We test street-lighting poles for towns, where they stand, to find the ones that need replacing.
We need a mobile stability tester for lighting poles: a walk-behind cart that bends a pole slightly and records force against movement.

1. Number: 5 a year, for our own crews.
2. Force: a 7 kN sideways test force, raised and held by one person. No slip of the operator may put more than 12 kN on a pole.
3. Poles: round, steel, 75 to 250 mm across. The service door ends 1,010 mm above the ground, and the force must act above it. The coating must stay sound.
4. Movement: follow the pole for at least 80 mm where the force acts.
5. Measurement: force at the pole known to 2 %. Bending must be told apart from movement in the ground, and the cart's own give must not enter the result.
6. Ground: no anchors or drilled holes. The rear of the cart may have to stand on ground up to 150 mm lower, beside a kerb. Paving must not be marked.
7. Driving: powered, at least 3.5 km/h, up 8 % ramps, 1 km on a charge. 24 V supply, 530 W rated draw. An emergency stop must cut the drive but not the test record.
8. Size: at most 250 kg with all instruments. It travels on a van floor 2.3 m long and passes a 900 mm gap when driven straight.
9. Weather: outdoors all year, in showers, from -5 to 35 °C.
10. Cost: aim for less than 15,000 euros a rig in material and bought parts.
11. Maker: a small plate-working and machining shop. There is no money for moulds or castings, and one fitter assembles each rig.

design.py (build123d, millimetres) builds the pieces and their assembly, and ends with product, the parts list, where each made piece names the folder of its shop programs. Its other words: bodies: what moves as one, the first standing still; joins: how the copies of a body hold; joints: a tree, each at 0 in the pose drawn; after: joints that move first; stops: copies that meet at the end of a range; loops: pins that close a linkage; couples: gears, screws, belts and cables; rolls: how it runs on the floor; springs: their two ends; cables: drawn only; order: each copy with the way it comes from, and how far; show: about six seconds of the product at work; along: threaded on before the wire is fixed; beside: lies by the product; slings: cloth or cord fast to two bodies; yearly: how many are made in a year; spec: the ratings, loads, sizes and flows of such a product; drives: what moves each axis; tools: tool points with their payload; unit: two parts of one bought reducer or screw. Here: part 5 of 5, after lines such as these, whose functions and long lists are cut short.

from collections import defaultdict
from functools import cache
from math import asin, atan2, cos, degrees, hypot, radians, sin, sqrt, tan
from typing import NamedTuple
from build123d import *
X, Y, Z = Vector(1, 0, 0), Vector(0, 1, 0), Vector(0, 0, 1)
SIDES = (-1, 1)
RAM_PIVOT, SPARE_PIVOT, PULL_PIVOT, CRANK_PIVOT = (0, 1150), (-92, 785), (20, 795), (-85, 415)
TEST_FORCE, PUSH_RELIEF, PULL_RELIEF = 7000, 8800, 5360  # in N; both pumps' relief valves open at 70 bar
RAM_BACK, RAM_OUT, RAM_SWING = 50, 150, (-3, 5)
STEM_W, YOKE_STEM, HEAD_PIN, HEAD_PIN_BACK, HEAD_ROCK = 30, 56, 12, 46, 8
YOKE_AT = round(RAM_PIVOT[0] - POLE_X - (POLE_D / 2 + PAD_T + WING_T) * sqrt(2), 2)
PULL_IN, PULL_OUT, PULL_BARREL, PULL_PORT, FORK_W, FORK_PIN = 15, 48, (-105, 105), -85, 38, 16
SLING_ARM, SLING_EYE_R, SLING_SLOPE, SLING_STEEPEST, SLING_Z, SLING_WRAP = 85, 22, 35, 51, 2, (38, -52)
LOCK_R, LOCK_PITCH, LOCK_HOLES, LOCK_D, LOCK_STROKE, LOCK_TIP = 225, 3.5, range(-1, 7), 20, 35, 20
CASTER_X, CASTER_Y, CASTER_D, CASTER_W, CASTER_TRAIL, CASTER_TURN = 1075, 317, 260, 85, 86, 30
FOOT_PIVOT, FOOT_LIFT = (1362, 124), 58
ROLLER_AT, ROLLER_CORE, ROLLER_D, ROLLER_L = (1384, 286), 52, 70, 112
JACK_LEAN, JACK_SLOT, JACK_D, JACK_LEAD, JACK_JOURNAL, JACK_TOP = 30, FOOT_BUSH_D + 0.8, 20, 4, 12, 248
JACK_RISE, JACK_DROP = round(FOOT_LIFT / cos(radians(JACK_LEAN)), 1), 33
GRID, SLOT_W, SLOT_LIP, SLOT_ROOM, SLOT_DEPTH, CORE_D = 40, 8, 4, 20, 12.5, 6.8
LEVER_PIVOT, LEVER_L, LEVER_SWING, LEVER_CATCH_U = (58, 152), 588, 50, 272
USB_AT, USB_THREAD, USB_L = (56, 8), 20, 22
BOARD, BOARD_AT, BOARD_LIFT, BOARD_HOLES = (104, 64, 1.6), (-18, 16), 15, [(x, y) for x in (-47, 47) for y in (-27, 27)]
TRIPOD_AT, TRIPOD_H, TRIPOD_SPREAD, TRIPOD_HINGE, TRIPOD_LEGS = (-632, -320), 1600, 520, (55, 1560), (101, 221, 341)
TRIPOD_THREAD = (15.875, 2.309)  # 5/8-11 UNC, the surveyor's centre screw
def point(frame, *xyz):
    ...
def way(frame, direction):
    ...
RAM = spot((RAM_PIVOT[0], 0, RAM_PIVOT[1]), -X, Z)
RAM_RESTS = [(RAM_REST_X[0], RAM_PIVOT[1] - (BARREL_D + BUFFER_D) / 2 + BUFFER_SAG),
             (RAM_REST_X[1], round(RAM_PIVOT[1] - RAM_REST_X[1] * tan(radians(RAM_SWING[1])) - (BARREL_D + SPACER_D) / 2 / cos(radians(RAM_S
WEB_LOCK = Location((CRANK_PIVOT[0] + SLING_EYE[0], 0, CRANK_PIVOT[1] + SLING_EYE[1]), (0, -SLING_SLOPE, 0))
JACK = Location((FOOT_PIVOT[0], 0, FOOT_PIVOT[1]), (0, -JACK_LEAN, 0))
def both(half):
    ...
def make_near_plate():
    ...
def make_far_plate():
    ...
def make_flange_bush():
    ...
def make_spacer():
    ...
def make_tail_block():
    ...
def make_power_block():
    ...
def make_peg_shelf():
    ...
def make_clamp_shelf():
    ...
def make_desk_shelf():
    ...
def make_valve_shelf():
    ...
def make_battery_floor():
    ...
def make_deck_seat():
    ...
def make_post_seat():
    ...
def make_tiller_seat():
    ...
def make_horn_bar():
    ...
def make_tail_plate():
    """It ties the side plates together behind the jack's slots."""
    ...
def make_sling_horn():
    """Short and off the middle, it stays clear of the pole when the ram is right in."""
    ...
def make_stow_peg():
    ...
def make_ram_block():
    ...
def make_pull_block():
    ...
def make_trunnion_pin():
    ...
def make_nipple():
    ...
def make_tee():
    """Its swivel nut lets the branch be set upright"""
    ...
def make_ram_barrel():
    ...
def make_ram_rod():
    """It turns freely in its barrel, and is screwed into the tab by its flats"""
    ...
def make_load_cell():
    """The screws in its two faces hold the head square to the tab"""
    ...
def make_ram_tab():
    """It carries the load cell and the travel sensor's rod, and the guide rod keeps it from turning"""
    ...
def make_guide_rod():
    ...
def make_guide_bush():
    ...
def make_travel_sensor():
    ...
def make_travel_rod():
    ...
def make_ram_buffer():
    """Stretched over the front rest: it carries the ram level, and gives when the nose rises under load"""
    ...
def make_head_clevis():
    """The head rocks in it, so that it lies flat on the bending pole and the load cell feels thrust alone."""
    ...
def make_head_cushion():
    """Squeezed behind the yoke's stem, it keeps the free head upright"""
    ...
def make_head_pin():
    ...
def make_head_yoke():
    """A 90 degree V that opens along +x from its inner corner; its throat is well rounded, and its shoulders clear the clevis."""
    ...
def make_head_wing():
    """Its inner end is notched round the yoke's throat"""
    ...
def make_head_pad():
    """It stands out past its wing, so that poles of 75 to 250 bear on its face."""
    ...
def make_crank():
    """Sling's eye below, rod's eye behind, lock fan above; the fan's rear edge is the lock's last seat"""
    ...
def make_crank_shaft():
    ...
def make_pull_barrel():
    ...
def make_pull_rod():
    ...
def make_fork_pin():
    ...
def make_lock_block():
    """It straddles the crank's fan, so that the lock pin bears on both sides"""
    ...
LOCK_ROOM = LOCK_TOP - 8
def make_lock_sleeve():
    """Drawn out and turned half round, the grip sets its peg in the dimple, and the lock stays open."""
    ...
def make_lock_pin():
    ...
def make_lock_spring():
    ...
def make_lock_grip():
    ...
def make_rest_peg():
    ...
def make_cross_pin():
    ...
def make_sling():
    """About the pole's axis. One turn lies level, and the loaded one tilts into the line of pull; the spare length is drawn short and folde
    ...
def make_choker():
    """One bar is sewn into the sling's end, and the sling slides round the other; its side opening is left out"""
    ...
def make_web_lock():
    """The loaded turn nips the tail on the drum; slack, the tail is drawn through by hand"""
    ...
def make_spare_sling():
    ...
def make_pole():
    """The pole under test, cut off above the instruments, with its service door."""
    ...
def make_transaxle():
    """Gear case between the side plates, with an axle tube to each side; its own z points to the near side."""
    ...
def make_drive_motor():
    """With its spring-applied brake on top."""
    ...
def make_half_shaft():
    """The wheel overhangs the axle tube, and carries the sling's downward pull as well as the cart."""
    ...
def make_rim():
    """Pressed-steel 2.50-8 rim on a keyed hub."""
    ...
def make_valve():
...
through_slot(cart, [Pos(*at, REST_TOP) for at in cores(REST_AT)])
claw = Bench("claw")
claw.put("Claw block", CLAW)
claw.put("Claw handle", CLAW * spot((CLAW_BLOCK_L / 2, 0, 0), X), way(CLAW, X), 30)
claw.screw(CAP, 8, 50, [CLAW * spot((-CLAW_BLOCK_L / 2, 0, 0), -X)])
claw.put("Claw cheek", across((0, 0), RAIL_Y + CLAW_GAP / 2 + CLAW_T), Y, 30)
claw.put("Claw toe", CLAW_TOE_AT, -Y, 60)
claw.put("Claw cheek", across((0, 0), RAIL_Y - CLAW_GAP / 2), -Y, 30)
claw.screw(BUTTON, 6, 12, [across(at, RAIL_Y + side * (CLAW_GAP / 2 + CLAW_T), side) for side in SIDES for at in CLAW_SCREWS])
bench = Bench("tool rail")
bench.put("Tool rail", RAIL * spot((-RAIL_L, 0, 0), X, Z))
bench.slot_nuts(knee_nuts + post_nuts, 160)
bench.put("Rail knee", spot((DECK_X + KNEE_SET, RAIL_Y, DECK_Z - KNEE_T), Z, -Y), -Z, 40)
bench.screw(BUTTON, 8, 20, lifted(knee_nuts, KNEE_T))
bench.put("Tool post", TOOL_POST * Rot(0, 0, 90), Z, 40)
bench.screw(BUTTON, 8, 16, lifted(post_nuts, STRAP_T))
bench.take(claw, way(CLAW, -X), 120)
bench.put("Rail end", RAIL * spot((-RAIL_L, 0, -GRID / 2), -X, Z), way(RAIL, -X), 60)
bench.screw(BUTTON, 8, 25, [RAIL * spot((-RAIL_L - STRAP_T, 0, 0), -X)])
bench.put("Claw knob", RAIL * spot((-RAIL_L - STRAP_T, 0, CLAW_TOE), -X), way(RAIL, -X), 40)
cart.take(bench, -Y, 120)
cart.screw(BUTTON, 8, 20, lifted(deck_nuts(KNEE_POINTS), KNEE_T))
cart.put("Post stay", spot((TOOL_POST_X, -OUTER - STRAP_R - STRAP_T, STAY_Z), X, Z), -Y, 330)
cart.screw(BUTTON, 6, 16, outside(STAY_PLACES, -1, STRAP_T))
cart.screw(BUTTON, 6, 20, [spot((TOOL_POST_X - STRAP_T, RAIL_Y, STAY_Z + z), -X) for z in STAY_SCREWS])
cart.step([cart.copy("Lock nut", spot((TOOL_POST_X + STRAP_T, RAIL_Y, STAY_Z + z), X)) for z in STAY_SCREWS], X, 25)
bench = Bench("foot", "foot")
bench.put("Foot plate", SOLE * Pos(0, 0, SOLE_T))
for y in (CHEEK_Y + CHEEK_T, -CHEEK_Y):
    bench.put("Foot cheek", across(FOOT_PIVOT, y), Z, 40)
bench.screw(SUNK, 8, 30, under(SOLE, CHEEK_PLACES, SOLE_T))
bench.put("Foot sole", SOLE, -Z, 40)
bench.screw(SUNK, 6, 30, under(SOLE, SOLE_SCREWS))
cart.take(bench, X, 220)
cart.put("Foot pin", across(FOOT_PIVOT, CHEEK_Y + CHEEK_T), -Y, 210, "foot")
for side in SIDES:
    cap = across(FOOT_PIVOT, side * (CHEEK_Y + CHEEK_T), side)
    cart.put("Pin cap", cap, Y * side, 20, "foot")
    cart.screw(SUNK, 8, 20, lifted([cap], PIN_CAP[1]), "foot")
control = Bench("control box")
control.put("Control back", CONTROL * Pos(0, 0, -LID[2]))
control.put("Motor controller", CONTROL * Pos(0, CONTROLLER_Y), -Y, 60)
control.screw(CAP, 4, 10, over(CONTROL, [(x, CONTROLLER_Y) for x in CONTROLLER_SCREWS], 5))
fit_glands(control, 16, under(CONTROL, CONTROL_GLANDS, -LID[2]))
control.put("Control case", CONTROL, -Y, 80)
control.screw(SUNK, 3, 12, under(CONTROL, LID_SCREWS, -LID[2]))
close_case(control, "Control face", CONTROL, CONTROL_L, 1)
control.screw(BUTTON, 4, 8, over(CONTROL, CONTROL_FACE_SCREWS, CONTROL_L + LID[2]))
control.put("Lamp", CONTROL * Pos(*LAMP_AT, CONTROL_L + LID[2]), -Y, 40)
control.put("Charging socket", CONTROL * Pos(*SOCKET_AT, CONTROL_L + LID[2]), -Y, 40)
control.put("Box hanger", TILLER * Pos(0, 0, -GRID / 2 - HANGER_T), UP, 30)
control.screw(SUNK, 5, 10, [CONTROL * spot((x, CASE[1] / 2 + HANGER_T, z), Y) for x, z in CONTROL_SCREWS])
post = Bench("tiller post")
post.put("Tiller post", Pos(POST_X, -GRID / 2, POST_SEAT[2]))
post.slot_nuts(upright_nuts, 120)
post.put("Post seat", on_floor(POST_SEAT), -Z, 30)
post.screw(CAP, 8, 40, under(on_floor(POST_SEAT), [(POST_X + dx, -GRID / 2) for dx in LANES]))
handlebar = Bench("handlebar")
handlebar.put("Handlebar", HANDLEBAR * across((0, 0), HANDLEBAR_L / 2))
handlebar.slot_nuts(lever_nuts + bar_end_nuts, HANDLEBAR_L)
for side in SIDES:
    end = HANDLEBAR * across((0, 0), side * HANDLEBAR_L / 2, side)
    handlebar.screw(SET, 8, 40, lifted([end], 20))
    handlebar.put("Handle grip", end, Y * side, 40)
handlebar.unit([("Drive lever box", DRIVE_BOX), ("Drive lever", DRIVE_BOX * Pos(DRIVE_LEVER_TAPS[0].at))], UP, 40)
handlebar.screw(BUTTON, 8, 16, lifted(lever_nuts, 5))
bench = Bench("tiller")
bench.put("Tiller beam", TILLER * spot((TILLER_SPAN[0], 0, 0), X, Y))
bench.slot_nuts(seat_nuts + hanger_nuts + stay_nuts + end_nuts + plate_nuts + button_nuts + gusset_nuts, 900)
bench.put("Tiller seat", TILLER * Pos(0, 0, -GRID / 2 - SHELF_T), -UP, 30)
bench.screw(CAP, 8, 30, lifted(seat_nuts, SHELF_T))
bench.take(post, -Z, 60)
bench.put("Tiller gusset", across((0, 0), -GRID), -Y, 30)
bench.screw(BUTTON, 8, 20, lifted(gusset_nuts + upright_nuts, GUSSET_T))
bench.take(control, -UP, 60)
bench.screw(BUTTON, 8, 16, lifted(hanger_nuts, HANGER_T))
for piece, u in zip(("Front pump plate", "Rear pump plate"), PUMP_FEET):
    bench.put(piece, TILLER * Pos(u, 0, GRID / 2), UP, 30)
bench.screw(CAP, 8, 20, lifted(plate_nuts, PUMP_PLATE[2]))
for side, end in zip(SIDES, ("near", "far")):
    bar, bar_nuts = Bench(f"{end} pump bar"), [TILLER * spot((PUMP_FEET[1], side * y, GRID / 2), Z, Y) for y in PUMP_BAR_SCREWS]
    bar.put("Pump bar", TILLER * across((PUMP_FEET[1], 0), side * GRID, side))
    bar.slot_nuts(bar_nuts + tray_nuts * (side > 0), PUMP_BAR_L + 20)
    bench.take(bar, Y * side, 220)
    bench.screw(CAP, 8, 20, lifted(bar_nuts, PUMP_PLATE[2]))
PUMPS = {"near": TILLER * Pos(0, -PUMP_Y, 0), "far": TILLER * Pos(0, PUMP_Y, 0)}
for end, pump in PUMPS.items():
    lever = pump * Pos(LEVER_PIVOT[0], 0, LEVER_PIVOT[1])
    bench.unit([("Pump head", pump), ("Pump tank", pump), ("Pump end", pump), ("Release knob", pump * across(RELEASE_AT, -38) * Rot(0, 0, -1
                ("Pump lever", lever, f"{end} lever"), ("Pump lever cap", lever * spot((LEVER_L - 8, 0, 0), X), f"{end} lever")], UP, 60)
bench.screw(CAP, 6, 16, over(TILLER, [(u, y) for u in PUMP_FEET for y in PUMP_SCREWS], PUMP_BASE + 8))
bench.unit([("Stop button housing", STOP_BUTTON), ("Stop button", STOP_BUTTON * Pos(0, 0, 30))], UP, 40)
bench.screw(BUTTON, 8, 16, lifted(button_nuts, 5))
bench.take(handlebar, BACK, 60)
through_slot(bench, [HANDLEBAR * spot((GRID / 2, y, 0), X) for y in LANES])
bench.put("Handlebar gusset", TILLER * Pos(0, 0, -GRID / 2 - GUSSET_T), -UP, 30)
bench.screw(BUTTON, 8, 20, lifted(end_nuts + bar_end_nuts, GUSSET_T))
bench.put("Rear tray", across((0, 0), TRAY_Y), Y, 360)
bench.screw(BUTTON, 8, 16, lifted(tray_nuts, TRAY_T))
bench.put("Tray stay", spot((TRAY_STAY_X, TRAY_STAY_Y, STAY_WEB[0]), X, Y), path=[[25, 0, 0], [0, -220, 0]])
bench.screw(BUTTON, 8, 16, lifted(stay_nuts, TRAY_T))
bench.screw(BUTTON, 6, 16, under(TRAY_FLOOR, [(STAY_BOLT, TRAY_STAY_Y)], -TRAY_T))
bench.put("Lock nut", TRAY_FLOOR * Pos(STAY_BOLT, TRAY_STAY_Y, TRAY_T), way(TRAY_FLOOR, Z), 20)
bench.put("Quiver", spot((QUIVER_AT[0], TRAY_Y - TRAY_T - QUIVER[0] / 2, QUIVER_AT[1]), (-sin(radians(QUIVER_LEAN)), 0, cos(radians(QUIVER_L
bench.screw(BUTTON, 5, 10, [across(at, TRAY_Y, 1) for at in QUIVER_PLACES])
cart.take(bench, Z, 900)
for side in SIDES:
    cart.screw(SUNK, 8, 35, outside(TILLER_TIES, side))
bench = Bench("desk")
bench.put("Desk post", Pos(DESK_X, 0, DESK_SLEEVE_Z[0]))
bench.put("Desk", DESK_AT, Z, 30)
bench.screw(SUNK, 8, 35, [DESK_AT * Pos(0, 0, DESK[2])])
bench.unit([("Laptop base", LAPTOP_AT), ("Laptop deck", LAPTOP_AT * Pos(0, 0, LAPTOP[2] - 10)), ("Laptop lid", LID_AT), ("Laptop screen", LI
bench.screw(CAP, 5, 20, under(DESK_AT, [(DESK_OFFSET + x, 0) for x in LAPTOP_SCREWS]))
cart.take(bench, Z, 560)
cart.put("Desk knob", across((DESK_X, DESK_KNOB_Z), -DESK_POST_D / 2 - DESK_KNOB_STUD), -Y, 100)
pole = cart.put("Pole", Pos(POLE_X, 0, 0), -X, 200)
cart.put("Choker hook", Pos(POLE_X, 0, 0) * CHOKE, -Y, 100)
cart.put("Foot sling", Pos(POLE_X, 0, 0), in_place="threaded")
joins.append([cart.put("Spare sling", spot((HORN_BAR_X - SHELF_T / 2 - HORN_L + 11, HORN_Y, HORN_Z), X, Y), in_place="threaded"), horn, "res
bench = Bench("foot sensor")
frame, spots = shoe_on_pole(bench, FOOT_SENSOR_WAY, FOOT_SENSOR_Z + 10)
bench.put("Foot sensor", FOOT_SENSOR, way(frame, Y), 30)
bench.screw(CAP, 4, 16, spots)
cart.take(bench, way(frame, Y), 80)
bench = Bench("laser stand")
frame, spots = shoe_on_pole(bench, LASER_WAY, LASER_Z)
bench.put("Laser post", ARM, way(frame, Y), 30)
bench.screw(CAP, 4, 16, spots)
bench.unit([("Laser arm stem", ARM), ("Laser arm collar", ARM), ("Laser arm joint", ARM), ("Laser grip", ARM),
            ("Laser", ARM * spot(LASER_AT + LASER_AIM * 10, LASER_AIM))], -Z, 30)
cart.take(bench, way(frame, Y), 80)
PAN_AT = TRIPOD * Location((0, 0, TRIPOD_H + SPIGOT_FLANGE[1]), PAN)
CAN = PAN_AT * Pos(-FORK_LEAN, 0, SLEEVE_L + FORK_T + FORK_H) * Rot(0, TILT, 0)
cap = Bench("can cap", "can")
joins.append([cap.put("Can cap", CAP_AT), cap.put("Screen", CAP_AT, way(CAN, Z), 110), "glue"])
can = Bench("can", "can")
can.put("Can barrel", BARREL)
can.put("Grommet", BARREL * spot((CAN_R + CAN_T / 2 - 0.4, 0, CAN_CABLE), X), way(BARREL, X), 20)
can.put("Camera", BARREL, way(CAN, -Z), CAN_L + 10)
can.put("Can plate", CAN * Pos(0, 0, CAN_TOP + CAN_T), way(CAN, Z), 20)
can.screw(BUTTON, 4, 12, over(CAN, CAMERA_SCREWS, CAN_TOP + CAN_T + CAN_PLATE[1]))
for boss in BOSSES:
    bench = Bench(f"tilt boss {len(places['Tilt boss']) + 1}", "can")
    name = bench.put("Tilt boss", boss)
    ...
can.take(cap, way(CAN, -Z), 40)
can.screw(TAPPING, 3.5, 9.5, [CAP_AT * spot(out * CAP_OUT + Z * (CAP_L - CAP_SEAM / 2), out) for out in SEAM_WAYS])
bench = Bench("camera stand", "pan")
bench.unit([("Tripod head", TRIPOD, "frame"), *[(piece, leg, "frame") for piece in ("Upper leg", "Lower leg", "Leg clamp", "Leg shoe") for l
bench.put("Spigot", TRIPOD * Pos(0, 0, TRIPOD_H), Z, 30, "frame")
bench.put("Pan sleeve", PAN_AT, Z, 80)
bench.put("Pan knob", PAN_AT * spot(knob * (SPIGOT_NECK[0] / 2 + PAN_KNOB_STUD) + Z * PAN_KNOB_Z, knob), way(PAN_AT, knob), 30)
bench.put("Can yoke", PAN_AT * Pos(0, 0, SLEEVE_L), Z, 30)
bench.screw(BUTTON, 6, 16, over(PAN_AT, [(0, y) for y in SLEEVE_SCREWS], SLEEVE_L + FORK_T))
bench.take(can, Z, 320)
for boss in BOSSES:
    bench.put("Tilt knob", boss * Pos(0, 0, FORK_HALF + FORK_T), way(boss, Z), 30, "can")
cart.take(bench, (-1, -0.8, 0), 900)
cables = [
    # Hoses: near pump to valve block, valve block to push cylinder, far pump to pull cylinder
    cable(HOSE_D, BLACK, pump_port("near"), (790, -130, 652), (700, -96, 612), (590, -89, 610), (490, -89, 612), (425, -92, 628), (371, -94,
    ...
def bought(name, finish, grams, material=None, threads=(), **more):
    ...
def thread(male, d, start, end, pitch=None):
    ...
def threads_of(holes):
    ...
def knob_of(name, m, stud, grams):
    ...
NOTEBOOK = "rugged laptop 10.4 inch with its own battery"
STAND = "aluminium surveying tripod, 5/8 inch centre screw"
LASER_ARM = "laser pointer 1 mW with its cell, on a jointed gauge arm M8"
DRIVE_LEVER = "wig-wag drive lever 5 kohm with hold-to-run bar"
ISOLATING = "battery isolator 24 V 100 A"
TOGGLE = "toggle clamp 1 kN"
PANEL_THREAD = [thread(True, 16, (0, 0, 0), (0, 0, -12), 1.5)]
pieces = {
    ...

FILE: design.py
    "Drive lever": bought(DRIVE_LEVER, "#c8202c plastic", 15, threads=[thread(True, 6, (0, 0, 0), (0, 0, -10))]),
    "Motor controller": bought("brush motor controller 24 V 70 A with brake output", "black plastic", 350),
    "Contactor": bought("contactor 24 V 80 A with coil diode", "black plastic", 300),
    "Fuse holder": bought("fuse block with minus bar and four fuses: 40 A, 7.5 A, 2 A and 2 A, 58 V", "black plastic", 60),
    "Lamp": bought("panel lamp 24 V 0.5 W, M16", "#12603c plastic", 12, threads=PANEL_THREAD),
    "Charging socket": bought("charging socket 24 V 8 A with cap, M16", "black plastic", 25, threads=PANEL_THREAD),
    "USB socket": bought("USB panel socket 5 V, M20, sealed, with a mini-B lead", "black plastic", 20,
                         threads=[thread(True, USB_THREAD, (0, 0, 0), (0, 0, -12), 1.5)]),
    "Isolator": bought(ISOLATING, "black plastic", 170),
    "Isolator knob": bought(ISOLATING, "#e8601c plastic", 30),
    "Battery": bought("sealed lead-acid battery 12 V 12 Ah, M5 terminals", "dark grey plastic", 3800, threads=threads_of(TERMINAL_TAPS)),
    "Main fuse": bought("battery terminal fuse 60 A 58 V in its holder", "black plastic", 45),
    "Board pillar": bought("hexagon pillar M3 x 15, male-female", "brass", 3, "brass C360",
                           [thread(True, 3, (0, 0, 0), (0, 0, -5)), thread(False, 3, (0, 0, BOARD_LIFT), (0, 0, BOARD_LIFT - 8))]),
    "Tilt sensor": bought("inclinometer 5 V, 10 degrees, barrel 36", "black plastic", 260),
    "Foot sensor": bought("pole foot movement sensor 5 V", "aluminium", 220, threads=threads_of(FOOT_SENSOR_TAPS)),
    "Laptop base": bought(NOTEBOOK, "black plastic", 1200, threads=threads_of(LAPTOP_TAPS)),
    "Laptop deck": bought(NOTEBOOK, "#d0d3d8 paint", 350),
    "Laptop lid": bought(NOTEBOOK, "#d0d3d8 paint", 550),
    "Laptop screen": bought(NOTEBOOK, "#6d777c plastic", 200),
    "Toggle clamp base": bought(TOGGLE, "zinc steel", 90),
    "Toggle clamp handle": bought(TOGGLE, "#c8202c plastic", 50),
    "Desk knob": knob_of("star knob 50, M8 x 90", 8, DESK_KNOB_STUD, 60),
    "Tilt knob": knob_of("star knob 44, M8 x 25", 8, CAN_KNOB_STUD, 28),
    "Pan knob": knob_of("star knob 50, M8 x 16", 8, PAN_KNOB_STUD, 32),
    "Claw knob": knob_of("star knob 25, M6 x 20", 6, CLAW_KNOB_STUD, 12),
    "Tripod head": bought(STAND, "black paint", 650, threads=[thread(True, TRIPOD_THREAD[0], (0, 0, TRIPOD_H), (0, 0, TRIPOD_H + 16), TRIPOD_THREAD[1])]),
    "Upper leg": bought(STAND, "aluminium", 560),
    "Lower leg": bought(STAND, "aluminium", 330),
    "Leg clamp": bought(STAND, "black plastic", 60),
    "Leg shoe": bought(STAND, "black paint", 200),
    "Camera": bought("USB camera 5 V 1.5 W with lens", "black plastic", 160, threads=threads_of(CAMERA_TAPS)),
    "Laser arm stem": bought(LASER_ARM, "chrome", 80, threads=[thread(True, 8, (0, 0, 0), (0, 0, 12))]),
    "Laser arm collar": bought(LASER_ARM, "#c8202c paint", 25),
    "Laser arm joint": bought(LASER_ARM, "black plastic", 45),
    "Laser grip": bought(LASER_ARM, "#c8202c paint", 20),
    "Laser": bought(LASER_ARM, "aluminium", 15),
    "Slot nut": bought("slot nut 8, M8", "zinc steel", 12, "mild steel S235", [thread(False, 8, (0, 0, -SLOT_LIP), (0, 0, -10.5))]),
    "Dowel": {"bought": "ISO2338 8x28"},
    "Magnet": {"bought": "MAGNET 20x5"},
    "Fork clip": {"bought": "DIN6799 12"},
    "Head clip": {"bought": "DIN6799 9"},
    "Rest peg": {"bought": "ROD M5x45", "finish": "stainless steel"},
    "Cross pin": bought("spring pin ISO 8752 4 x 40", "stainless steel", 2.5, "stainless spring steel 301"),
    "Grommet": bought("slit self-gripping grommet for 7 mm cable, 20 mm hole", "black rubber", 3, "rubber EPDM"),
    "Wing washer": bought("large washer ISO 7093 M6", "stainless steel", 3, "stainless steel 304"),
    "Nut": {"bought": "ISO4032 M8"},
    "Lock nut": {"bought": "ISO7040 M6"},
    "Gland M12": {"bought": "GLAND M12", "finish": "black plastic"},
    "Gland M16": {"bought": "GLAND M16", "finish": "black plastic"},

    **{name: {"bought": f"{standard} {'M' * (standard != TAPPING)}{d}x{length}", "finish": "stainless steel"}
       for name, (standard, d, length) in screws_used.items()},
}


def hinge(name, on, at, axis=Y, moves=None, **more):
    return {"name": name, "type": "hinge", "on": on, "moves": moves or name, "at": numbers(at), "axis": numbers(axis), **more}


def middle(place, y=0):
    return place[0], y, place[1]


def casters(swivel, roll):
    return {name: angle for end in FORKS for name, angle in ((f"{end} caster", swivel), (f"{end} caster wheel", roll))}


FORKS = {end: Location((CASTER_X, side * CASTER_Y, 0), CASTER_TURN) for side, end in zip(SIDES, ("near", "far"))}
UNLOCKED = {"lock": LOCK_STROKE}
CLEAR_OF_POLE = {"push": -RAM_BACK}
FOOT_DOWN, FOOT_UP = (round(360 * travel / JACK_LEAD) for travel in (-JACK_DROP, JACK_RISE))
STEEPEST_PULL = Vector(-TEST_FORCE, 0, -TEST_FORCE * tan(radians(SLING_STEEPEST)))

if __name__ == "__main__":
    assembly = Compound(children=[
        *[place * piece for piece in [make_near_plate()] for place in places["Near side plate"]],  # Near side plate
        *[place * piece for piece in [make_far_plate()] for place in places["Far side plate"]],  # Far side plate
        *[place * piece for piece in [make_flange_bush()] for place in places["Flange bush"]],  # Flange bush
        *[place * piece for piece in [make_spacer()] for place in places["Spacer"]],  # Spacer
        *[place * piece for piece in [make_tail_block()] for place in places["Tail block"]],  # Tail block
        *[place * piece for piece in [make_power_block()] for place in places["Power block"]],  # Power block
        *[place * piece for piece in [make_peg_shelf()] for place in places["Peg shelf"]],  # Peg shelf
        *[place * piece for piece in [make_clamp_shelf()] for place in places["Clamp shelf"]],  # Clamp shelf
        *[place * piece for piece in [make_desk_shelf()] for place in places["Desk shelf"]],  # Desk shelf
        *[place * piece for piece in [make_valve_shelf()] for place in places["Valve shelf"]],  # Valve shelf
        *[place * piece for piece in [make_battery_floor()] for place in places["Battery floor"]],  # Battery floor
        *[place * piece for piece in [make_deck_seat()] for place in places["Deck seat"]],  # Deck seat
        *[place * piece for piece in [make_post_seat()] for place in places["Post seat"]],  # Post seat
        *[place * piece for piece in [make_tiller_seat()] for place in places["Tiller seat"]],  # Tiller seat
        *[place * piece for piece in [make_horn_bar()] for place in places["Horn bar"]],  # Horn bar
        *[place * piece for piece in [make_sling_horn()] for place in places["Sling horn"]],  # Sling horn
        *[place * piece for piece in [make_stow_peg()] for place in places["Stow peg"]],  # Stow peg
        *[place * piece for piece in [make_tail_plate()] for place in places["Tail plate"]],  # Tail plate
        *[place * piece for piece in [make_ram_block()] for place in places["Ram block"]],  # Ram block
        *[place * piece for piece in [make_pull_block()] for place in places["Pull block"]],  # Pull block
        *[place * piece for piece in [make_trunnion_pin()] for place in places["Trunnion pin"]],  # Trunnion pin
        *[place * piece for piece in [make_ram_tab()] for place in places["Ram tab"]],  # Ram tab
        *[place * piece for piece in [make_guide_rod()] for place in places["Guide rod"]],  # Guide rod
        *[place * piece for piece in [make_guide_bush()] for place in places["Guide bush"]],  # Guide bush
        *[place * piece for piece in [make_head_clevis()] for place in places["Head clevis"]],  # Head clevis
        *[place * piece for piece in [make_head_yoke()] for place in places["Head yoke"]],  # Head yoke
        *[place * piece for piece in [make_head_pin()] for place in places["Head pin"]],  # Head pin
        *[place * piece for piece in [make_head_cushion()] for place in places["Head cushion"]],  # Head cushion
        *[place * piece for piece in [make_ram_buffer()] for place in places["Ram buffer"]],  # Ram buffer
        *[place * piece for piece in [make_head_wing()] for place in places["Head wing"]],  # Head wing
        *[place * piece for piece in [make_head_pad()] for place in places["Head pad"]],  # Head pad
        *[place * piece for piece in [make_crank()] for place in places["Crank"]],  # Crank
        *[place * piece for piece in [make_crank_shaft()] for place in places["Crank shaft"]],  # Crank shaft
        *[place * piece for piece in [make_fork_pin()] for place in places["Fork pin"]],  # Fork pin
        *[place * piece for piece in [make_lock_block()] for place in places["Lock block"]],  # Lock block
        *[place * piece for piece in [make_lock_sleeve()] for place in places["Lock sleeve"]],  # Lock sleeve
        *[place * piece for piece in [make_lock_pin()] for place in places["Lock pin"]],  # Lock pin
        *[place * piece for piece in [make_lock_spring()] for place in places["Lock spring"]],  # Lock spring
        *[place * piece for piece in [make_lock_grip()] for place in places["Lock grip"]],  # Lock grip
        *[place * piece for piece in [make_hub_cap()] for place in places["Hub cap"]],  # Hub cap
        *[place * piece for piece in [make_foot_cheek()] for place in places["Foot cheek"]],  # Foot cheek
        *[place * piece for piece in [make_foot_plate()] for place in places["Foot plate"]],  # Foot plate
        *[place * piece for piece in [make_foot_sole()] for place in places["Foot sole"]],  # Foot sole
        *[place * piece for piece in [make_foot_bush()] for place in places["Foot bush"]],  # Foot bush
        *[place * piece for piece in [make_foot_slide()] for place in places["Foot slide"]],  # Foot slide
        *[place * piece for piece in [make_jack_bridge()] for place in places["Jack bridge"]],  # Jack bridge
        *[place * piece for piece in [make_jack_bush()] for place in places["Jack bush"]],  # Jack bush
        *[place * piece for piece in [make_foot_pin()] for place in places["Foot pin"]],  # Foot pin
        *[place * piece for piece in [make_pin_cap()] for place in places["Pin cap"]],  # Pin cap
        *[place * piece for piece in [make_roller_core()] for place in places["Roller core"]],  # Roller core
        *[place * piece for piece in [make_front_deck_rail()] for place in places["Front deck rail"]],  # Front deck rail
        *[place * piece for piece in [make_rear_deck_rail()] for place in places["Rear deck rail"]],  # Rear deck rail
        *[place * piece for piece in [make_rest_post()] for place in places["Rest post"]],  # Rest post
        *[place * piece for piece in [make_rest_bar()] for place in places["Rest bar"]],  # Rest bar
        *[place * piece for piece in [make_tiller_prop()] for place in places["Tiller prop"]],  # Tiller prop
        *[place * piece for piece in [make_deck_stub()] for place in places["Deck stub"]],  # Deck stub
        *[place * piece for piece in [make_deck_end()] for place in places["Deck end"]],  # Deck end
        *[place * piece for piece in [make_slot_plate()] for place in places["Slot plate"]],  # Slot plate
        *[place * piece for piece in [make_stub_plate()] for place in places["Stub plate"]],  # Stub plate
        *[place * piece for piece in [make_tool_rail()] for place in places["Tool rail"]],  # Tool rail
        *[place * piece for piece in [make_rail_end()] for place in places["Rail end"]],  # Rail end
        *[place * piece for piece in [make_rail_knee()] for place in places["Rail knee"]],  # Rail knee
        *[place * piece for piece in [make_tool_post()] for place in places["Tool post"]],  # Tool post
        *[place * piece for piece in [make_post_stay()] for place in places["Post stay"]],  # Post stay
        *[place * piece for piece in [make_claw_cheek()] for place in places["Claw cheek"]],  # Claw cheek
        *[place * piece for piece in [make_claw_block()] for place in places["Claw block"]],  # Claw block
        *[place * piece for piece in [make_claw_toe()] for place in places["Claw toe"]],  # Claw toe
        *[place * piece for piece in [make_claw_handle()] for place in places["Claw handle"]],  # Claw handle
        *[place * piece for piece in [make_chock()] for place in places["Chock"]],  # Chock
        *[place * piece for piece in [make_tiller_beam()] for place in places["Tiller beam"]],  # Tiller beam
        *[place * piece for piece in [make_tiller_post()] for place in places["Tiller post"]],  # Tiller post
        *[place * piece for piece in [make_tiller_gusset()] for place in places["Tiller gusset"]],  # Tiller gusset
        *[place * piece for piece in [make_front_pump_plate()] for place in places["Front pump plate"]],  # Front pump plate
        *[place * piece for piece in [make_rear_pump_plate()] for place in places["Rear pump plate"]],  # Rear pump plate
        *[place * piece for piece in [make_pump_bar()] for place in places["Pump bar"]],  # Pump bar
        *[place * piece for piece in [make_handlebar()] for place in places["Handlebar"]],  # Handlebar
        *[place * piece for piece in [make_handlebar_gusset()] for place in places["Handlebar gusset"]],  # Handlebar gusset
        *[place * piece for piece in [make_handle_grip()] for place in places["Handle grip"]],  # Handle grip
        *[place * piece for piece in [make_box_hanger()] for place in places["Box hanger"]],  # Box hanger
        *[place * piece for piece in [make_rear_tray()] for place in places["Rear tray"]],  # Rear tray
        *[place * piece for piece in [make_tray_stay()] for place in places["Tray stay"]],  # Tray stay
        *[place * piece for piece in [make_quiver()] for place in places["Quiver"]],  # Quiver
        *[place * piece for piece in [make_amplifier_case()] for place in places["Amplifier case"]],  # Amplifier case
        *[place * piece for piece in [make_control_case()] for place in places["Control case"]],  # Control case
        *[place * piece for piece in [make_power_case()] for place in places["Power case"]],  # Power case
        *[place * piece for piece in [make_amplifier_floor()] for place in places["Amplifier floor"]],  # Amplifier floor
        *[place * piece for piece in [make_amplifier_lid()] for place in places["Amplifier lid"]],  # Amplifier lid
        *[place * piece for piece in [make_control_back()] for place in places["Control back"]],  # Control back
        *[place * piece for piece in [make_control_face()] for place in places["Control face"]],  # Control face
        *[place * piece for piece in [make_power_floor()] for place in places["Power floor"]],  # Power floor
        *[place * piece for piece in [make_power_lid()] for place in places["Power lid"]],  # Power lid
        *[place * piece for piece in [make_board()] for place in places["Measuring board"]],  # Measuring board
        *[place * piece for piece in [make_battery_strap()] for place in places["Battery strap"]],  # Battery strap
        *[place * piece for piece in [make_desk_sleeve()] for place in places["Desk sleeve"]],  # Desk sleeve
        *[place * piece for piece in [make_desk_post()] for place in places["Desk post"]],  # Desk post
        *[place * piece for piece in [make_desk()] for place in places["Desk"]],  # Desk
        *[place * piece for piece in [make_holder()] for place in places["Holder"]],  # Holder
        *[place * piece for piece in [make_probe_tube()] for place in places["Probe tube"]],  # Probe tube
        *[place * piece for piece in [make_sling_hook()] for place in places["Sling hook"]],  # Sling hook
        *[place * piece for piece in [make_bin()] for place in places["Bin"]],  # Bin
        *[place * piece for piece in [make_hose_guard()] for place in places["Hose guard"]],  # Hose guard
        *[place * piece for piece in [make_spigot()] for place in places["Spigot"]],  # Spigot
        *[place * piece for piece in [make_pan_sleeve()] for place in places["Pan sleeve"]],  # Pan sleeve
        *[place * piece for piece in [make_can_yoke()] for place in places["Can yoke"]],  # Can yoke
        *[place * piece for piece in [make_can_barrel()] for place in places["Can barrel"]],  # Can barrel
        *[place * piece for piece in [make_can_cap()] for place in places["Can cap"]],  # Can cap
        *[place * piece for piece in [make_can_plate()] for place in places["Can plate"]],  # Can plate
        *[place * piece for piece in [make_screen()] for place in places["Screen"]],  # Screen
        *[place * piece for piece in [make_tilt_boss()] for place in places["Tilt boss"]],  # Tilt boss
        *[place * piece for piece in [make_friction_washer()] for place in places["Friction washer"]],  # Friction washer
        *[place * piece for piece in [make_magnet_shoe()] for place in places["Magnet shoe"]],  # Magnet shoe
        *[place * piece for piece in [make_laser_post()] for place in places["Laser post"]],  # Laser post
        *[place * piece for piece in [make_ram_barrel()] for place in places["Push cylinder"]],  # Push cylinder
        *[place * piece for piece in [make_ram_rod()] for place in places["Push rod"]],  # Push rod
        *[place * piece for piece in [make_pull_barrel()] for place in places["Pull cylinder"]],  # Pull cylinder
        *[place * piece for piece in [make_pull_rod()] for place in places["Pull rod"]],  # Pull rod
        *[place * piece for piece in [make_nipple()] for place in places["Hose nipple"]],  # Hose nipple
        *[place * piece for piece in [make_tee()] for place in places["Gauge tee"]],  # Gauge tee
        *[place * piece for piece in [make_load_cell()] for place in places["Load cell"]],  # Load cell
        *[place * piece for piece in [make_travel_sensor()] for place in places["Travel sensor"]],  # Travel sensor
        *[place * piece for piece in [make_travel_rod()] for place in places["Travel sensor rod"]],  # Travel sensor rod
        *[place * piece for piece in [make_manifold()] for place in places["Valve block"]],  # Valve block
        *[place * piece for piece in [make_pressure_sensor()] for place in places["Pressure sensor"]],  # Pressure sensor
        *[place * piece for piece in [make_pressure_sensor()] for place in places["Pull pressure sensor"]],  # Pull pressure sensor
        *[place * piece for piece in [make_sling()] for place in places["Foot sling"]],  # Foot sling
        *[place * piece for piece in [make_choker()] for place in places["Choker hook"]],  # Choker hook
        *[place * piece for piece in [make_web_lock()] for place in places["Webbing lock"]],  # Webbing lock
        *[place * piece for piece in [make_spare_sling()] for place in places["Spare sling"]],  # Spare sling
        *[place * piece for piece in [make_pole()] for place in places["Pole"]],  # Pole
        *[place * piece for piece in [make_transaxle()] for place in places["Transaxle"]],  # Transaxle
        *[place * piece for piece in [make_drive_motor()] for place in places["Drive motor"]],  # Drive motor
        *[place * piece for piece in [make_half_shaft()] for place in places["Half shaft"]],  # Half shaft
        *[place * piece for piece in [make_rim()] for place in places["Rim"]],  # Rim

        *[place * piece for piece in [make_tyre()] for place in places["Tyre"]],  # Tyre
        *[place * piece for piece in [make_valve()] for place in places["Tyre valve"]],  # Tyre valve
        *[place * piece for piece in [make_caster_plate()] for place in places["Caster plate"]],  # Caster plate
        *[place * piece for piece in [make_caster_fork()] for place in places["Caster fork"]],  # Caster fork
        *[place * piece for piece in [make_caster_wheel()] for place in places["Caster wheel"]],  # Caster wheel
        *[place * piece for piece in [make_jack_screw()] for place in places["Jack screw"]],  # Jack screw
        *[place * piece for piece in [make_jack_nut()] for place in places["Jack nut"]],  # Jack nut
        *[place * piece for piece in [make_handwheel()] for place in places["Handwheel"]],  # Handwheel
        *[place * piece for piece in [make_roller_tyre()] for place in places["Roller tyre"]],  # Roller tyre
        *[place * piece for piece in [make_pump_head()] for place in places["Pump head"]],  # Pump head
        *[place * piece for piece in [make_pump_tank()] for place in places["Pump tank"]],  # Pump tank
        *[place * piece for piece in [make_pump_end()] for place in places["Pump end"]],  # Pump end
        *[place * piece for piece in [make_pump_knob()] for place in places["Release knob"]],  # Release knob
        *[place * piece for piece in [make_pump_lever()] for place in places["Pump lever"]],  # Pump lever
        *[place * piece for piece in [make_lever_cap()] for place in places["Pump lever cap"]],  # Pump lever cap
        *[place * piece for piece in [make_stop_housing()] for place in places["Stop button housing"]],  # Stop button housing
        *[place * piece for piece in [make_stop_button()] for place in places["Stop button"]],  # Stop button
        *[place * piece for piece in [make_drive_box()] for place in places["Drive lever box"]],  # Drive lever box
        *[place * piece for piece in [make_drive_lever()] for place in places["Drive lever"]],  # Drive lever
        *[place * piece for piece in [make_controller()] for place in places["Motor controller"]],  # Motor controller
        *[place * piece for piece in [make_contactor()] for place in places["Contactor"]],  # Contactor
        *[place * piece for piece in [make_fuse_holder()] for place in places["Fuse holder"]],  # Fuse holder
        *[place * piece for piece in [make_lamp()] for place in places["Lamp"]],  # Lamp
        *[place * piece for piece in [make_socket()] for place in places["Charging socket"]],  # Charging socket
        *[place * piece for piece in [make_usb_socket()] for place in places["USB socket"]],  # USB socket
        *[place * piece for piece in [make_isolator()] for place in places["Isolator"]],  # Isolator
        *[place * piece for piece in [make_isolator_knob()] for place in places["Isolator knob"]],  # Isolator knob
        *[place * piece for piece in [make_battery()] for place in places["Battery"]],  # Battery
        *[place * piece for piece in [make_main_fuse()] for place in places["Main fuse"]],  # Main fuse
        *[place * piece for piece in [make_pillar()] for place in places["Board pillar"]],  # Board pillar
        *[place * piece for piece in [make_tilt_sensor()] for place in places["Tilt sensor"]],  # Tilt sensor
        *[place * piece for piece in [make_foot_sensor()] for place in places["Foot sensor"]],  # Foot sensor
        *[place * piece for piece in [make_laptop_base()] for place in places["Laptop base"]],  # Laptop base
        *[place * piece for piece in [make_laptop_deck()] for place in places["Laptop deck"]],  # Laptop deck
        *[place * piece for piece in [make_laptop_lid()] for place in places["Laptop lid"]],  # Laptop lid
        *[place * piece for piece in [make_laptop_screen()] for place in places["Laptop screen"]],  # Laptop screen
        *[place * piece for piece in [make_toggle_base()] for place in places["Toggle clamp base"]],  # Toggle clamp base
        *[place * piece for piece in [make_toggle_handle()] for place in places["Toggle clamp handle"]],  # Toggle clamp handle
        *[place * piece for piece in [make_desk_knob()] for place in places["Desk knob"]],  # Desk knob
        *[place * piece for piece in [make_can_knob()] for place in places["Tilt knob"]],  # Tilt knob
        *[place * piece for piece in [make_pan_knob()] for place in places["Pan knob"]],  # Pan knob
        *[place * piece for piece in [make_claw_knob()] for place in places["Claw knob"]],  # Claw knob
        *[place * piece for piece in [make_tripod_head()] for place in places["Tripod head"]],  # Tripod head
        *[place * piece for piece in [make_upper_leg()] for place in places["Upper leg"]],  # Upper leg
        *[place * piece for piece in [make_lower_leg()] for place in places["Lower leg"]],  # Lower leg
        *[place * piece for piece in [make_leg_clamp()] for place in places["Leg clamp"]],  # Leg clamp
        *[place * piece for piece in [make_leg_shoe()] for place in places["Leg shoe"]],  # Leg shoe
        *[place * piece for piece in [make_camera()] for place in places["Camera"]],  # Camera
        *[place * piece for piece in [make_arm_stem()] for place in places["Laser arm stem"]],  # Laser arm stem
        *[place * piece for piece in [make_arm_collar()] for place in places["Laser arm collar"]],  # Laser arm collar
        *[place * piece for piece in [make_arm_joint()] for place in places["Laser arm joint"]],  # Laser arm joint
        *[place * piece for piece in [make_arm_grip()] for place in places["Laser grip"]],  # Laser grip
        *[place * piece for piece in [make_laser()] for place in places["Laser"]],  # Laser
        *[place * piece for piece in [make_slot_nut()] for place in places["Slot nut"]],  # Slot nut
        *[place * piece for piece in [make_dowel()] for place in places["Dowel"]],  # Dowel
        *[place * piece for piece in [make_magnet()] for place in places["Magnet"]],  # Magnet
        *[place * piece for piece in [make_clip(FORK_PIN)] for place in places["Fork clip"]],  # Fork clip
        *[place * piece for piece in [make_clip(HEAD_PIN)] for place in places["Head clip"]],  # Head clip
        *[place * piece for piece in [make_rest_peg()] for place in places["Rest peg"]],  # Rest peg
        *[place * piece for piece in [make_cross_pin()] for place in places["Cross pin"]],  # Cross pin
        *[place * piece for piece in [make_grommet()] for place in places["Grommet"]],  # Grommet
        *[place * piece for piece in [make_wing_washer()] for place in places["Wing washer"]],  # Wing washer
        *[place * piece for piece in [make_nut()] for place in places["Nut"]],  # Nut
        *[place * piece for piece in [make_lock_nut()] for place in places["Lock nut"]],  # Lock nut
        *[place * piece for piece in [make_gland(12)] for place in places["Gland M12"]],  # Gland M12
        *[place * piece for piece in [make_gland(16)] for place in places["Gland M16"]],  # Gland M16
        *[place * piece for piece in [make_screw(SUNK, 3, 12)] for place in places["Countersunk screw M3x12"]],  # Countersunk screw M3x12
        *[place * piece for piece in [make_screw(SUNK, 5, 10)] for place in places["Countersunk screw M5x10"]],  # Countersunk screw M5x10
        *[place * piece for piece in [make_screw(SUNK, 5, 20)] for place in places["Countersunk screw M5x20"]],  # Countersunk screw M5x20
        *[place * piece for piece in [make_screw(SUNK, 5, 25)] for place in places["Countersunk screw M5x25"]],  # Countersunk screw M5x25
        *[place * piece for piece in [make_screw(SUNK, 6, 30)] for place in places["Countersunk screw M6x30"]],  # Countersunk screw M6x30
        *[place * piece for piece in [make_screw(SUNK, 8, 20)] for place in places["Countersunk screw M8x20"]],  # Countersunk screw M8x20
        *[place * piece for piece in [make_screw(SUNK, 8, 25)] for place in places["Countersunk screw M8x25"]],  # Countersunk screw M8x25
        *[place * piece for piece in [make_screw(SUNK, 8, 30)] for place in places["Countersunk screw M8x30"]],  # Countersunk screw M8x30
        *[place * piece for piece in [make_screw(SUNK, 8, 35)] for place in places["Countersunk screw M8x35"]],  # Countersunk screw M8x35
        *[place * piece for piece in [make_screw(HEX, 8, 16)] for place in places["Hexagon bolt M8x16"]],  # Hexagon bolt M8x16
        *[place * piece for piece in [make_screw(HEX, 8, 35)] for place in places["Hexagon bolt M8x35"]],  # Hexagon bolt M8x35
        *[place * piece for piece in [make_screw(SET, 5, 8)] for place in places["Set screw M5x8"]],  # Set screw M5x8
        *[place * piece for piece in [make_screw(SET, 6, 10)] for place in places["Set screw M6x10"]],  # Set screw M6x10
        *[place * piece for piece in [make_screw(SET, 6, 16)] for place in places["Set screw M6x16"]],  # Set screw M6x16
        *[place * piece for piece in [make_screw(SET, 8, 12)] for place in places["Set screw M8x12"]],  # Set screw M8x12
        *[place * piece for piece in [make_screw(SET, 8, 40)] for place in places["Set screw M8x40"]],  # Set screw M8x40
        *[place * piece for piece in [make_screw(CAP, 3, 6)] for place in places["Cap screw M3x6"]],  # Cap screw M3x6
        *[place * piece for piece in [make_screw(CAP, 4, 10)] for place in places["Cap screw M4x10"]],  # Cap screw M4x10
        *[place * piece for piece in [make_screw(CAP, 4, 16)] for place in places["Cap screw M4x16"]],  # Cap screw M4x16
        *[place * piece for piece in [make_screw(CAP, 4, 25)] for place in places["Cap screw M4x25"]],  # Cap screw M4x25
        *[place * piece for piece in [make_screw(CAP, 5, 8)] for place in places["Cap screw M5x8"]],  # Cap screw M5x8
        *[place * piece for piece in [make_screw(CAP, 5, 10)] for place in places["Cap screw M5x10"]],  # Cap screw M5x10
        *[place * piece for piece in [make_screw(CAP, 5, 16)] for place in places["Cap screw M5x16"]],  # Cap screw M5x16
        *[place * piece for piece in [make_screw(CAP, 5, 20)] for place in places["Cap screw M5x20"]],  # Cap screw M5x20
        *[place * piece for piece in [make_screw(CAP, 6, 16)] for place in places["Cap screw M6x16"]],  # Cap screw M6x16
        *[place * piece for piece in [make_screw(CAP, 6, 22)] for place in places["Cap screw M6x22"]],  # Cap screw M6x22
        *[place * piece for piece in [make_screw(CAP, 6, 25)] for place in places["Cap screw M6x25"]],  # Cap screw M6x25
        *[place * piece for piece in [make_screw(CAP, 6, 30)] for place in places["Cap screw M6x30"]],  # Cap screw M6x30
        *[place * piece for piece in [make_screw(CAP, 6, 35)] for place in places["Cap screw M6x35"]],  # Cap screw M6x35
        *[place * piece for piece in [make_screw(CAP, 6, 55)] for place in places["Cap screw M6x55"]],  # Cap screw M6x55
        *[place * piece for piece in [make_screw(CAP, 8, 20)] for place in places["Cap screw M8x20"]],  # Cap screw M8x20
        *[place * piece for piece in [make_screw(CAP, 8, 30)] for place in places["Cap screw M8x30"]],  # Cap screw M8x30
        *[place * piece for piece in [make_screw(CAP, 8, 35)] for place in places["Cap screw M8x35"]],  # Cap screw M8x35
        *[place * piece for piece in [make_screw(CAP, 8, 40)] for place in places["Cap screw M8x40"]],  # Cap screw M8x40
        *[place * piece for piece in [make_screw(CAP, 8, 50)] for place in places["Cap screw M8x50"]],  # Cap screw M8x50
        *[place * piece for piece in [make_screw(CAP, 8, 70)] for place in places["Cap screw M8x70"]],  # Cap screw M8x70
        *[place * piece for piece in [make_screw(CAP, 8, 80)] for place in places["Cap screw M8x80"]],  # Cap screw M8x80
        *[place * piece for piece in [make_screw(CAP, 8, 100)] for place in places["Cap screw M8x100"]],  # Cap screw M8x100
        *[place * piece for piece in [make_screw(BUTTON, 4, 8)] for place in places["Button screw M4x8"]],  # Button screw M4x8
        *[place * piece for piece in [make_screw(BUTTON, 4, 12)] for place in places["Button screw M4x12"]],  # Button screw M4x12
        *[place * piece for piece in [make_screw(BUTTON, 5, 10)] for place in places["Button screw M5x10"]],  # Button screw M5x10
        *[place * piece for piece in [make_screw(BUTTON, 5, 20)] for place in places["Button screw M5x20"]],  # Button screw M5x20
        *[place * piece for piece in [make_screw(BUTTON, 6, 12)] for place in places["Button screw M6x12"]],  # Button screw M6x12
        *[place * piece for piece in [make_screw(BUTTON, 6, 16)] for place in places["Button screw M6x16"]],  # Button screw M6x16
        *[place * piece for piece in [make_screw(BUTTON, 6, 20)] for place in places["Button screw M6x20"]],  # Button screw M6x20
        *[place * piece for piece in [make_screw(BUTTON, 8, 16)] for place in places["Button screw M8x16"]],  # Button screw M8x16
        *[place * piece for piece in [make_screw(BUTTON, 8, 20)] for place in places["Button screw M8x20"]],  # Button screw M8x20
        *[place * piece for piece in [make_screw(BUTTON, 8, 25)] for place in places["Button screw M8x25"]],  # Button screw M8x25
        *[place * piece for piece in [make_screw(TAPPING, 3.5, 9.5)] for place in places["Tapping screw 3.5x9.5"]],  # Tapping screw 3.5x9.5
        *[place * piece for piece in [make_screw(TAPPING, 3.5, 13)] for place in places["Tapping screw 3.5x13"]],  # Tapping screw 3.5x13
    ])

product = {
    "name": "Mobile stability tester for lighting poles",
    "yearly": 5,
    "pieces": pieces,
    "bodies": dict(bodies),
    "joins": joins,
    "joints": [
        *[hinge(body, "frame", frame.position, -Y) for body, frame in WHEELS.items()],
        *[hinge(f"{end} caster", "frame", point(fork, 0, 0, FORK_CROWN), Z) for end, fork in FORKS.items()],
        *[hinge(f"{end} caster wheel", f"{end} caster", point(fork, CASTER_TRAIL, 0, CASTER_D / 2), way(fork, -Y)) for end, fork in FORKS.items()],
        # Wound right up, the jack draws the foot plate against the side plates, which holds it level for driving
        hinge("jack", "frame", point(JACK, 0, 0, HANDWHEEL_AT), -JACK_UP, range=[FOOT_DOWN, FOOT_UP], holds_by=["Jack screw-1", "Jack nut-1"]),
        {"name": "foot lift", "type": "slide", "on": "frame", "moves": "foot slide", "at": numbers(middle(FOOT_PIVOT)), "axis": numbers(JACK_UP)},
        # The foot hangs loose on its pin, and the ground sets its angle
        hinge("foot", "foot slide", middle(FOOT_PIVOT), slack=True),
        hinge("roller", "frame", middle(ROLLER_AT)),
        hinge("ram swing", "frame", middle(RAM_PIVOT), moves="ram barrel", range=list(RAM_SWING), after=CLEAR_OF_POLE,
              holds_by=["Ram buffer-1", "Push cylinder-1"]),
        {"name": "push", "type": "slide", "on": "ram barrel", "moves": "ram", "at": numbers(middle(RAM_PIVOT)), "axis": [-1, 0, 0],
         "range": [-RAM_BACK, RAM_OUT]},
        hinge("head", "ram", middle(HEAD_PIVOT), range=[-HEAD_ROCK, HEAD_ROCK], after=CLEAR_OF_POLE, holds_by=["Head cushion-1", "Head yoke-1"]),
        # Drawn right out, the lock also turns, to rest on its peg
        {"name": "lock", "type": "slide", "on": "frame", "moves": "lock", "at": numbers(LOCK.position), "axis": [0, -1, 0], "range": [0, LOCK_STROKE]},
        hinge("crank", "frame", middle(CRANK_PIVOT)),
        hinge("webbing lock", "crank", middle(WEB_LOCK_PIN), slack=True),
        hinge("pull swing", "frame", middle(PULL_PIVOT), moves="pull barrel"),
        {"name": "pull", "type": "slide", "on": "pull barrel", "moves": "pull rod", "at": numbers(middle(PULL_PIVOT)), "axis": [0, 0, -1],
         "range": [-PULL_IN, PULL_OUT], "after": UNLOCKED},
        *[hinge(f"{end} lever", "frame", point(pump, LEVER_PIVOT[0], 0, LEVER_PIVOT[1]), -Y, range=[0, LEVER_SWING], holds_by="hand")
          for end, pump in PUMPS.items()],
        hinge("pan", "frame", PAN_AT.position, Z, holds_by=["Pan knob-1", "Spigot-1"]),
        hinge("tilt", "pan", CAN.position, way(CAN, Y), moves="can", holds_by=["Friction washer-1", "Can yoke-1"]),
    ],
    "loops": [{"between": ["pull rod", "crank"], "at": numbers(middle(ROD_EYE)), "axis": [0, 1, 0]}],
    "couples": [{"follows": "foot lift", "drive": "jack", "ratio": JACK_LEAD / 360, "between": ["Jack nut-1", "Jack screw-1"], "unit": True}],

    "stops": [
        {"joint": "jack", "at": FOOT_DOWN, "between": ["Jack nut-1", "Jack screw-1"]},
        {"joint": "jack", "at": FOOT_UP, "between": ["Foot plate-1", "Near side plate-1"]},
        {"joint": "ram swing", "at": RAM_SWING[0], "between": ["Push cylinder-1", "Ram buffer-1"]},
        {"joint": "ram swing", "at": RAM_SWING[1], "between": ["Push cylinder-1", spacers[RAM_RESTS[1]]]},
        *[{"joint": "head", "at": at, "between": ["Head yoke-1", "Head cushion-1"]} for at in both(HEAD_ROCK)],
        {"joint": "lock", "at": 0, "between": ["Lock grip-1", "Lock sleeve-1"]},
        {"joint": "lock", "at": LOCK_STROKE, "between": ["Lock pin-1", "Lock sleeve-1"]},
        *[{"joint": f"{end} lever", "at": at, "between": [f"Pump lever-{k}", f"{piece}-{k}"]} for k, end in enumerate(PUMPS, 1)
          for at, piece in ((0, "Pump end"), (LEVER_SWING, "Pump head"))],
    ],
    "springs": [{"copy": "Lock spring-1", "from": ["frame", numbers(point(LOCK, 0, 0, LOCK_ROOM))], "to": ["lock", numbers(point(LOCK, 0, 0, -LOCK_STROKE))]}],
    "slings": [["Foot sling-1", "frame", "webbing lock"]],
    "drives": [
        *[{"joint": body, "by": ["Transaxle-1", f"Half shaft-{k}"], "rated": 30, "peak": 80, "speed": 320, "brake": True} for k, body in enumerate(WHEELS, 1)],
        # The cylinders are pumped by hand: their speed is that of a stroke a second, and their brake is the pump's check valve
        {"joint": "push", "by": ["Push cylinder-1", "Push rod-1"], "rated": TEST_FORCE, "peak": PUSH_RELIEF, "speed": 6, "brake": True},
        # This one only draws the sling tight; the lock pin then takes the test force
        {"joint": "pull", "by": ["Pull cylinder-1", "Pull rod-1"], "rated": PULL_RELIEF, "peak": PULL_RELIEF, "speed": 10, "brake": True},
    ],
    # The head carries no weight: its load is the test force
    "tools": [{"on": "Head yoke-1", "at": numbers(point(RAM, 0, 0, YOKE_AT)), "payload_kg": 0}],
    "cables": cables,
    "order": cart.steps,
    # The pole is planted in the ground, and the tripod stands on its own feet
    "beside": ["Pole-1", "Tripod head-1"],
    "rolls": {"along": [1, 0, 0], "wheels": [[body, f"Tyre-{k}"] for k, body in enumerate(WHEELS, 1)]},
    "show": [
        # Let go of the pole, raise the foot and back off
        {"move": {"lock": LOCK_STROKE, "push": -RAM_BACK}, "seconds": 0.5},
        {"move": {"pull": PULL_OUT, "webbing lock": -25, "jack": FOOT_UP, "pan": -30, "tilt": -25}, "seconds": 0.9},
        {"move": {"roll": 90, **casters(45, -25)}, "seconds": 0.7},
        # Drive up, set the foot down, and pump the head against the pole
        {"move": {"roll": 0, **casters(0, 0)}, "seconds": 0.7},
        {"move": {"jack": 0, "near lever": LEVER_SWING}, "seconds": 0.8},
        {"move": {"push": -RAM_BACK / 2, "near lever": 0}, "seconds": 0.5},
        {"move": {"near lever": LEVER_SWING}, "seconds": 0.4},
        {"move": {"push": 0, "near lever": 0, "far lever": LEVER_SWING}, "seconds": 0.6},
        # Pump the sling tight against the head, lock it, aim the camera, and pump up the test force
        {"move": {"pull": 0, "webbing lock": 0, "far lever": 0}, "seconds": 0.7},
        {"move": {"lock": 0, "pan": 0, "tilt": 0, "near lever": LEVER_SWING}, "seconds": 0.6},
        {"move": {"near lever": 0}, "seconds": 0.6},
    ],
    "spec": {"grams": 200000, "volts": 24, "watts": 530,
             "loads": [{"joint": "push", "newtons": TEST_FORCE},
                       {"on": "Crank-1", "newtons": round(STEEPEST_PULL.length), "way": numbers(STEEPEST_PULL.normalized()), "at": numbers(WEB_LOCK.position)}]},
}
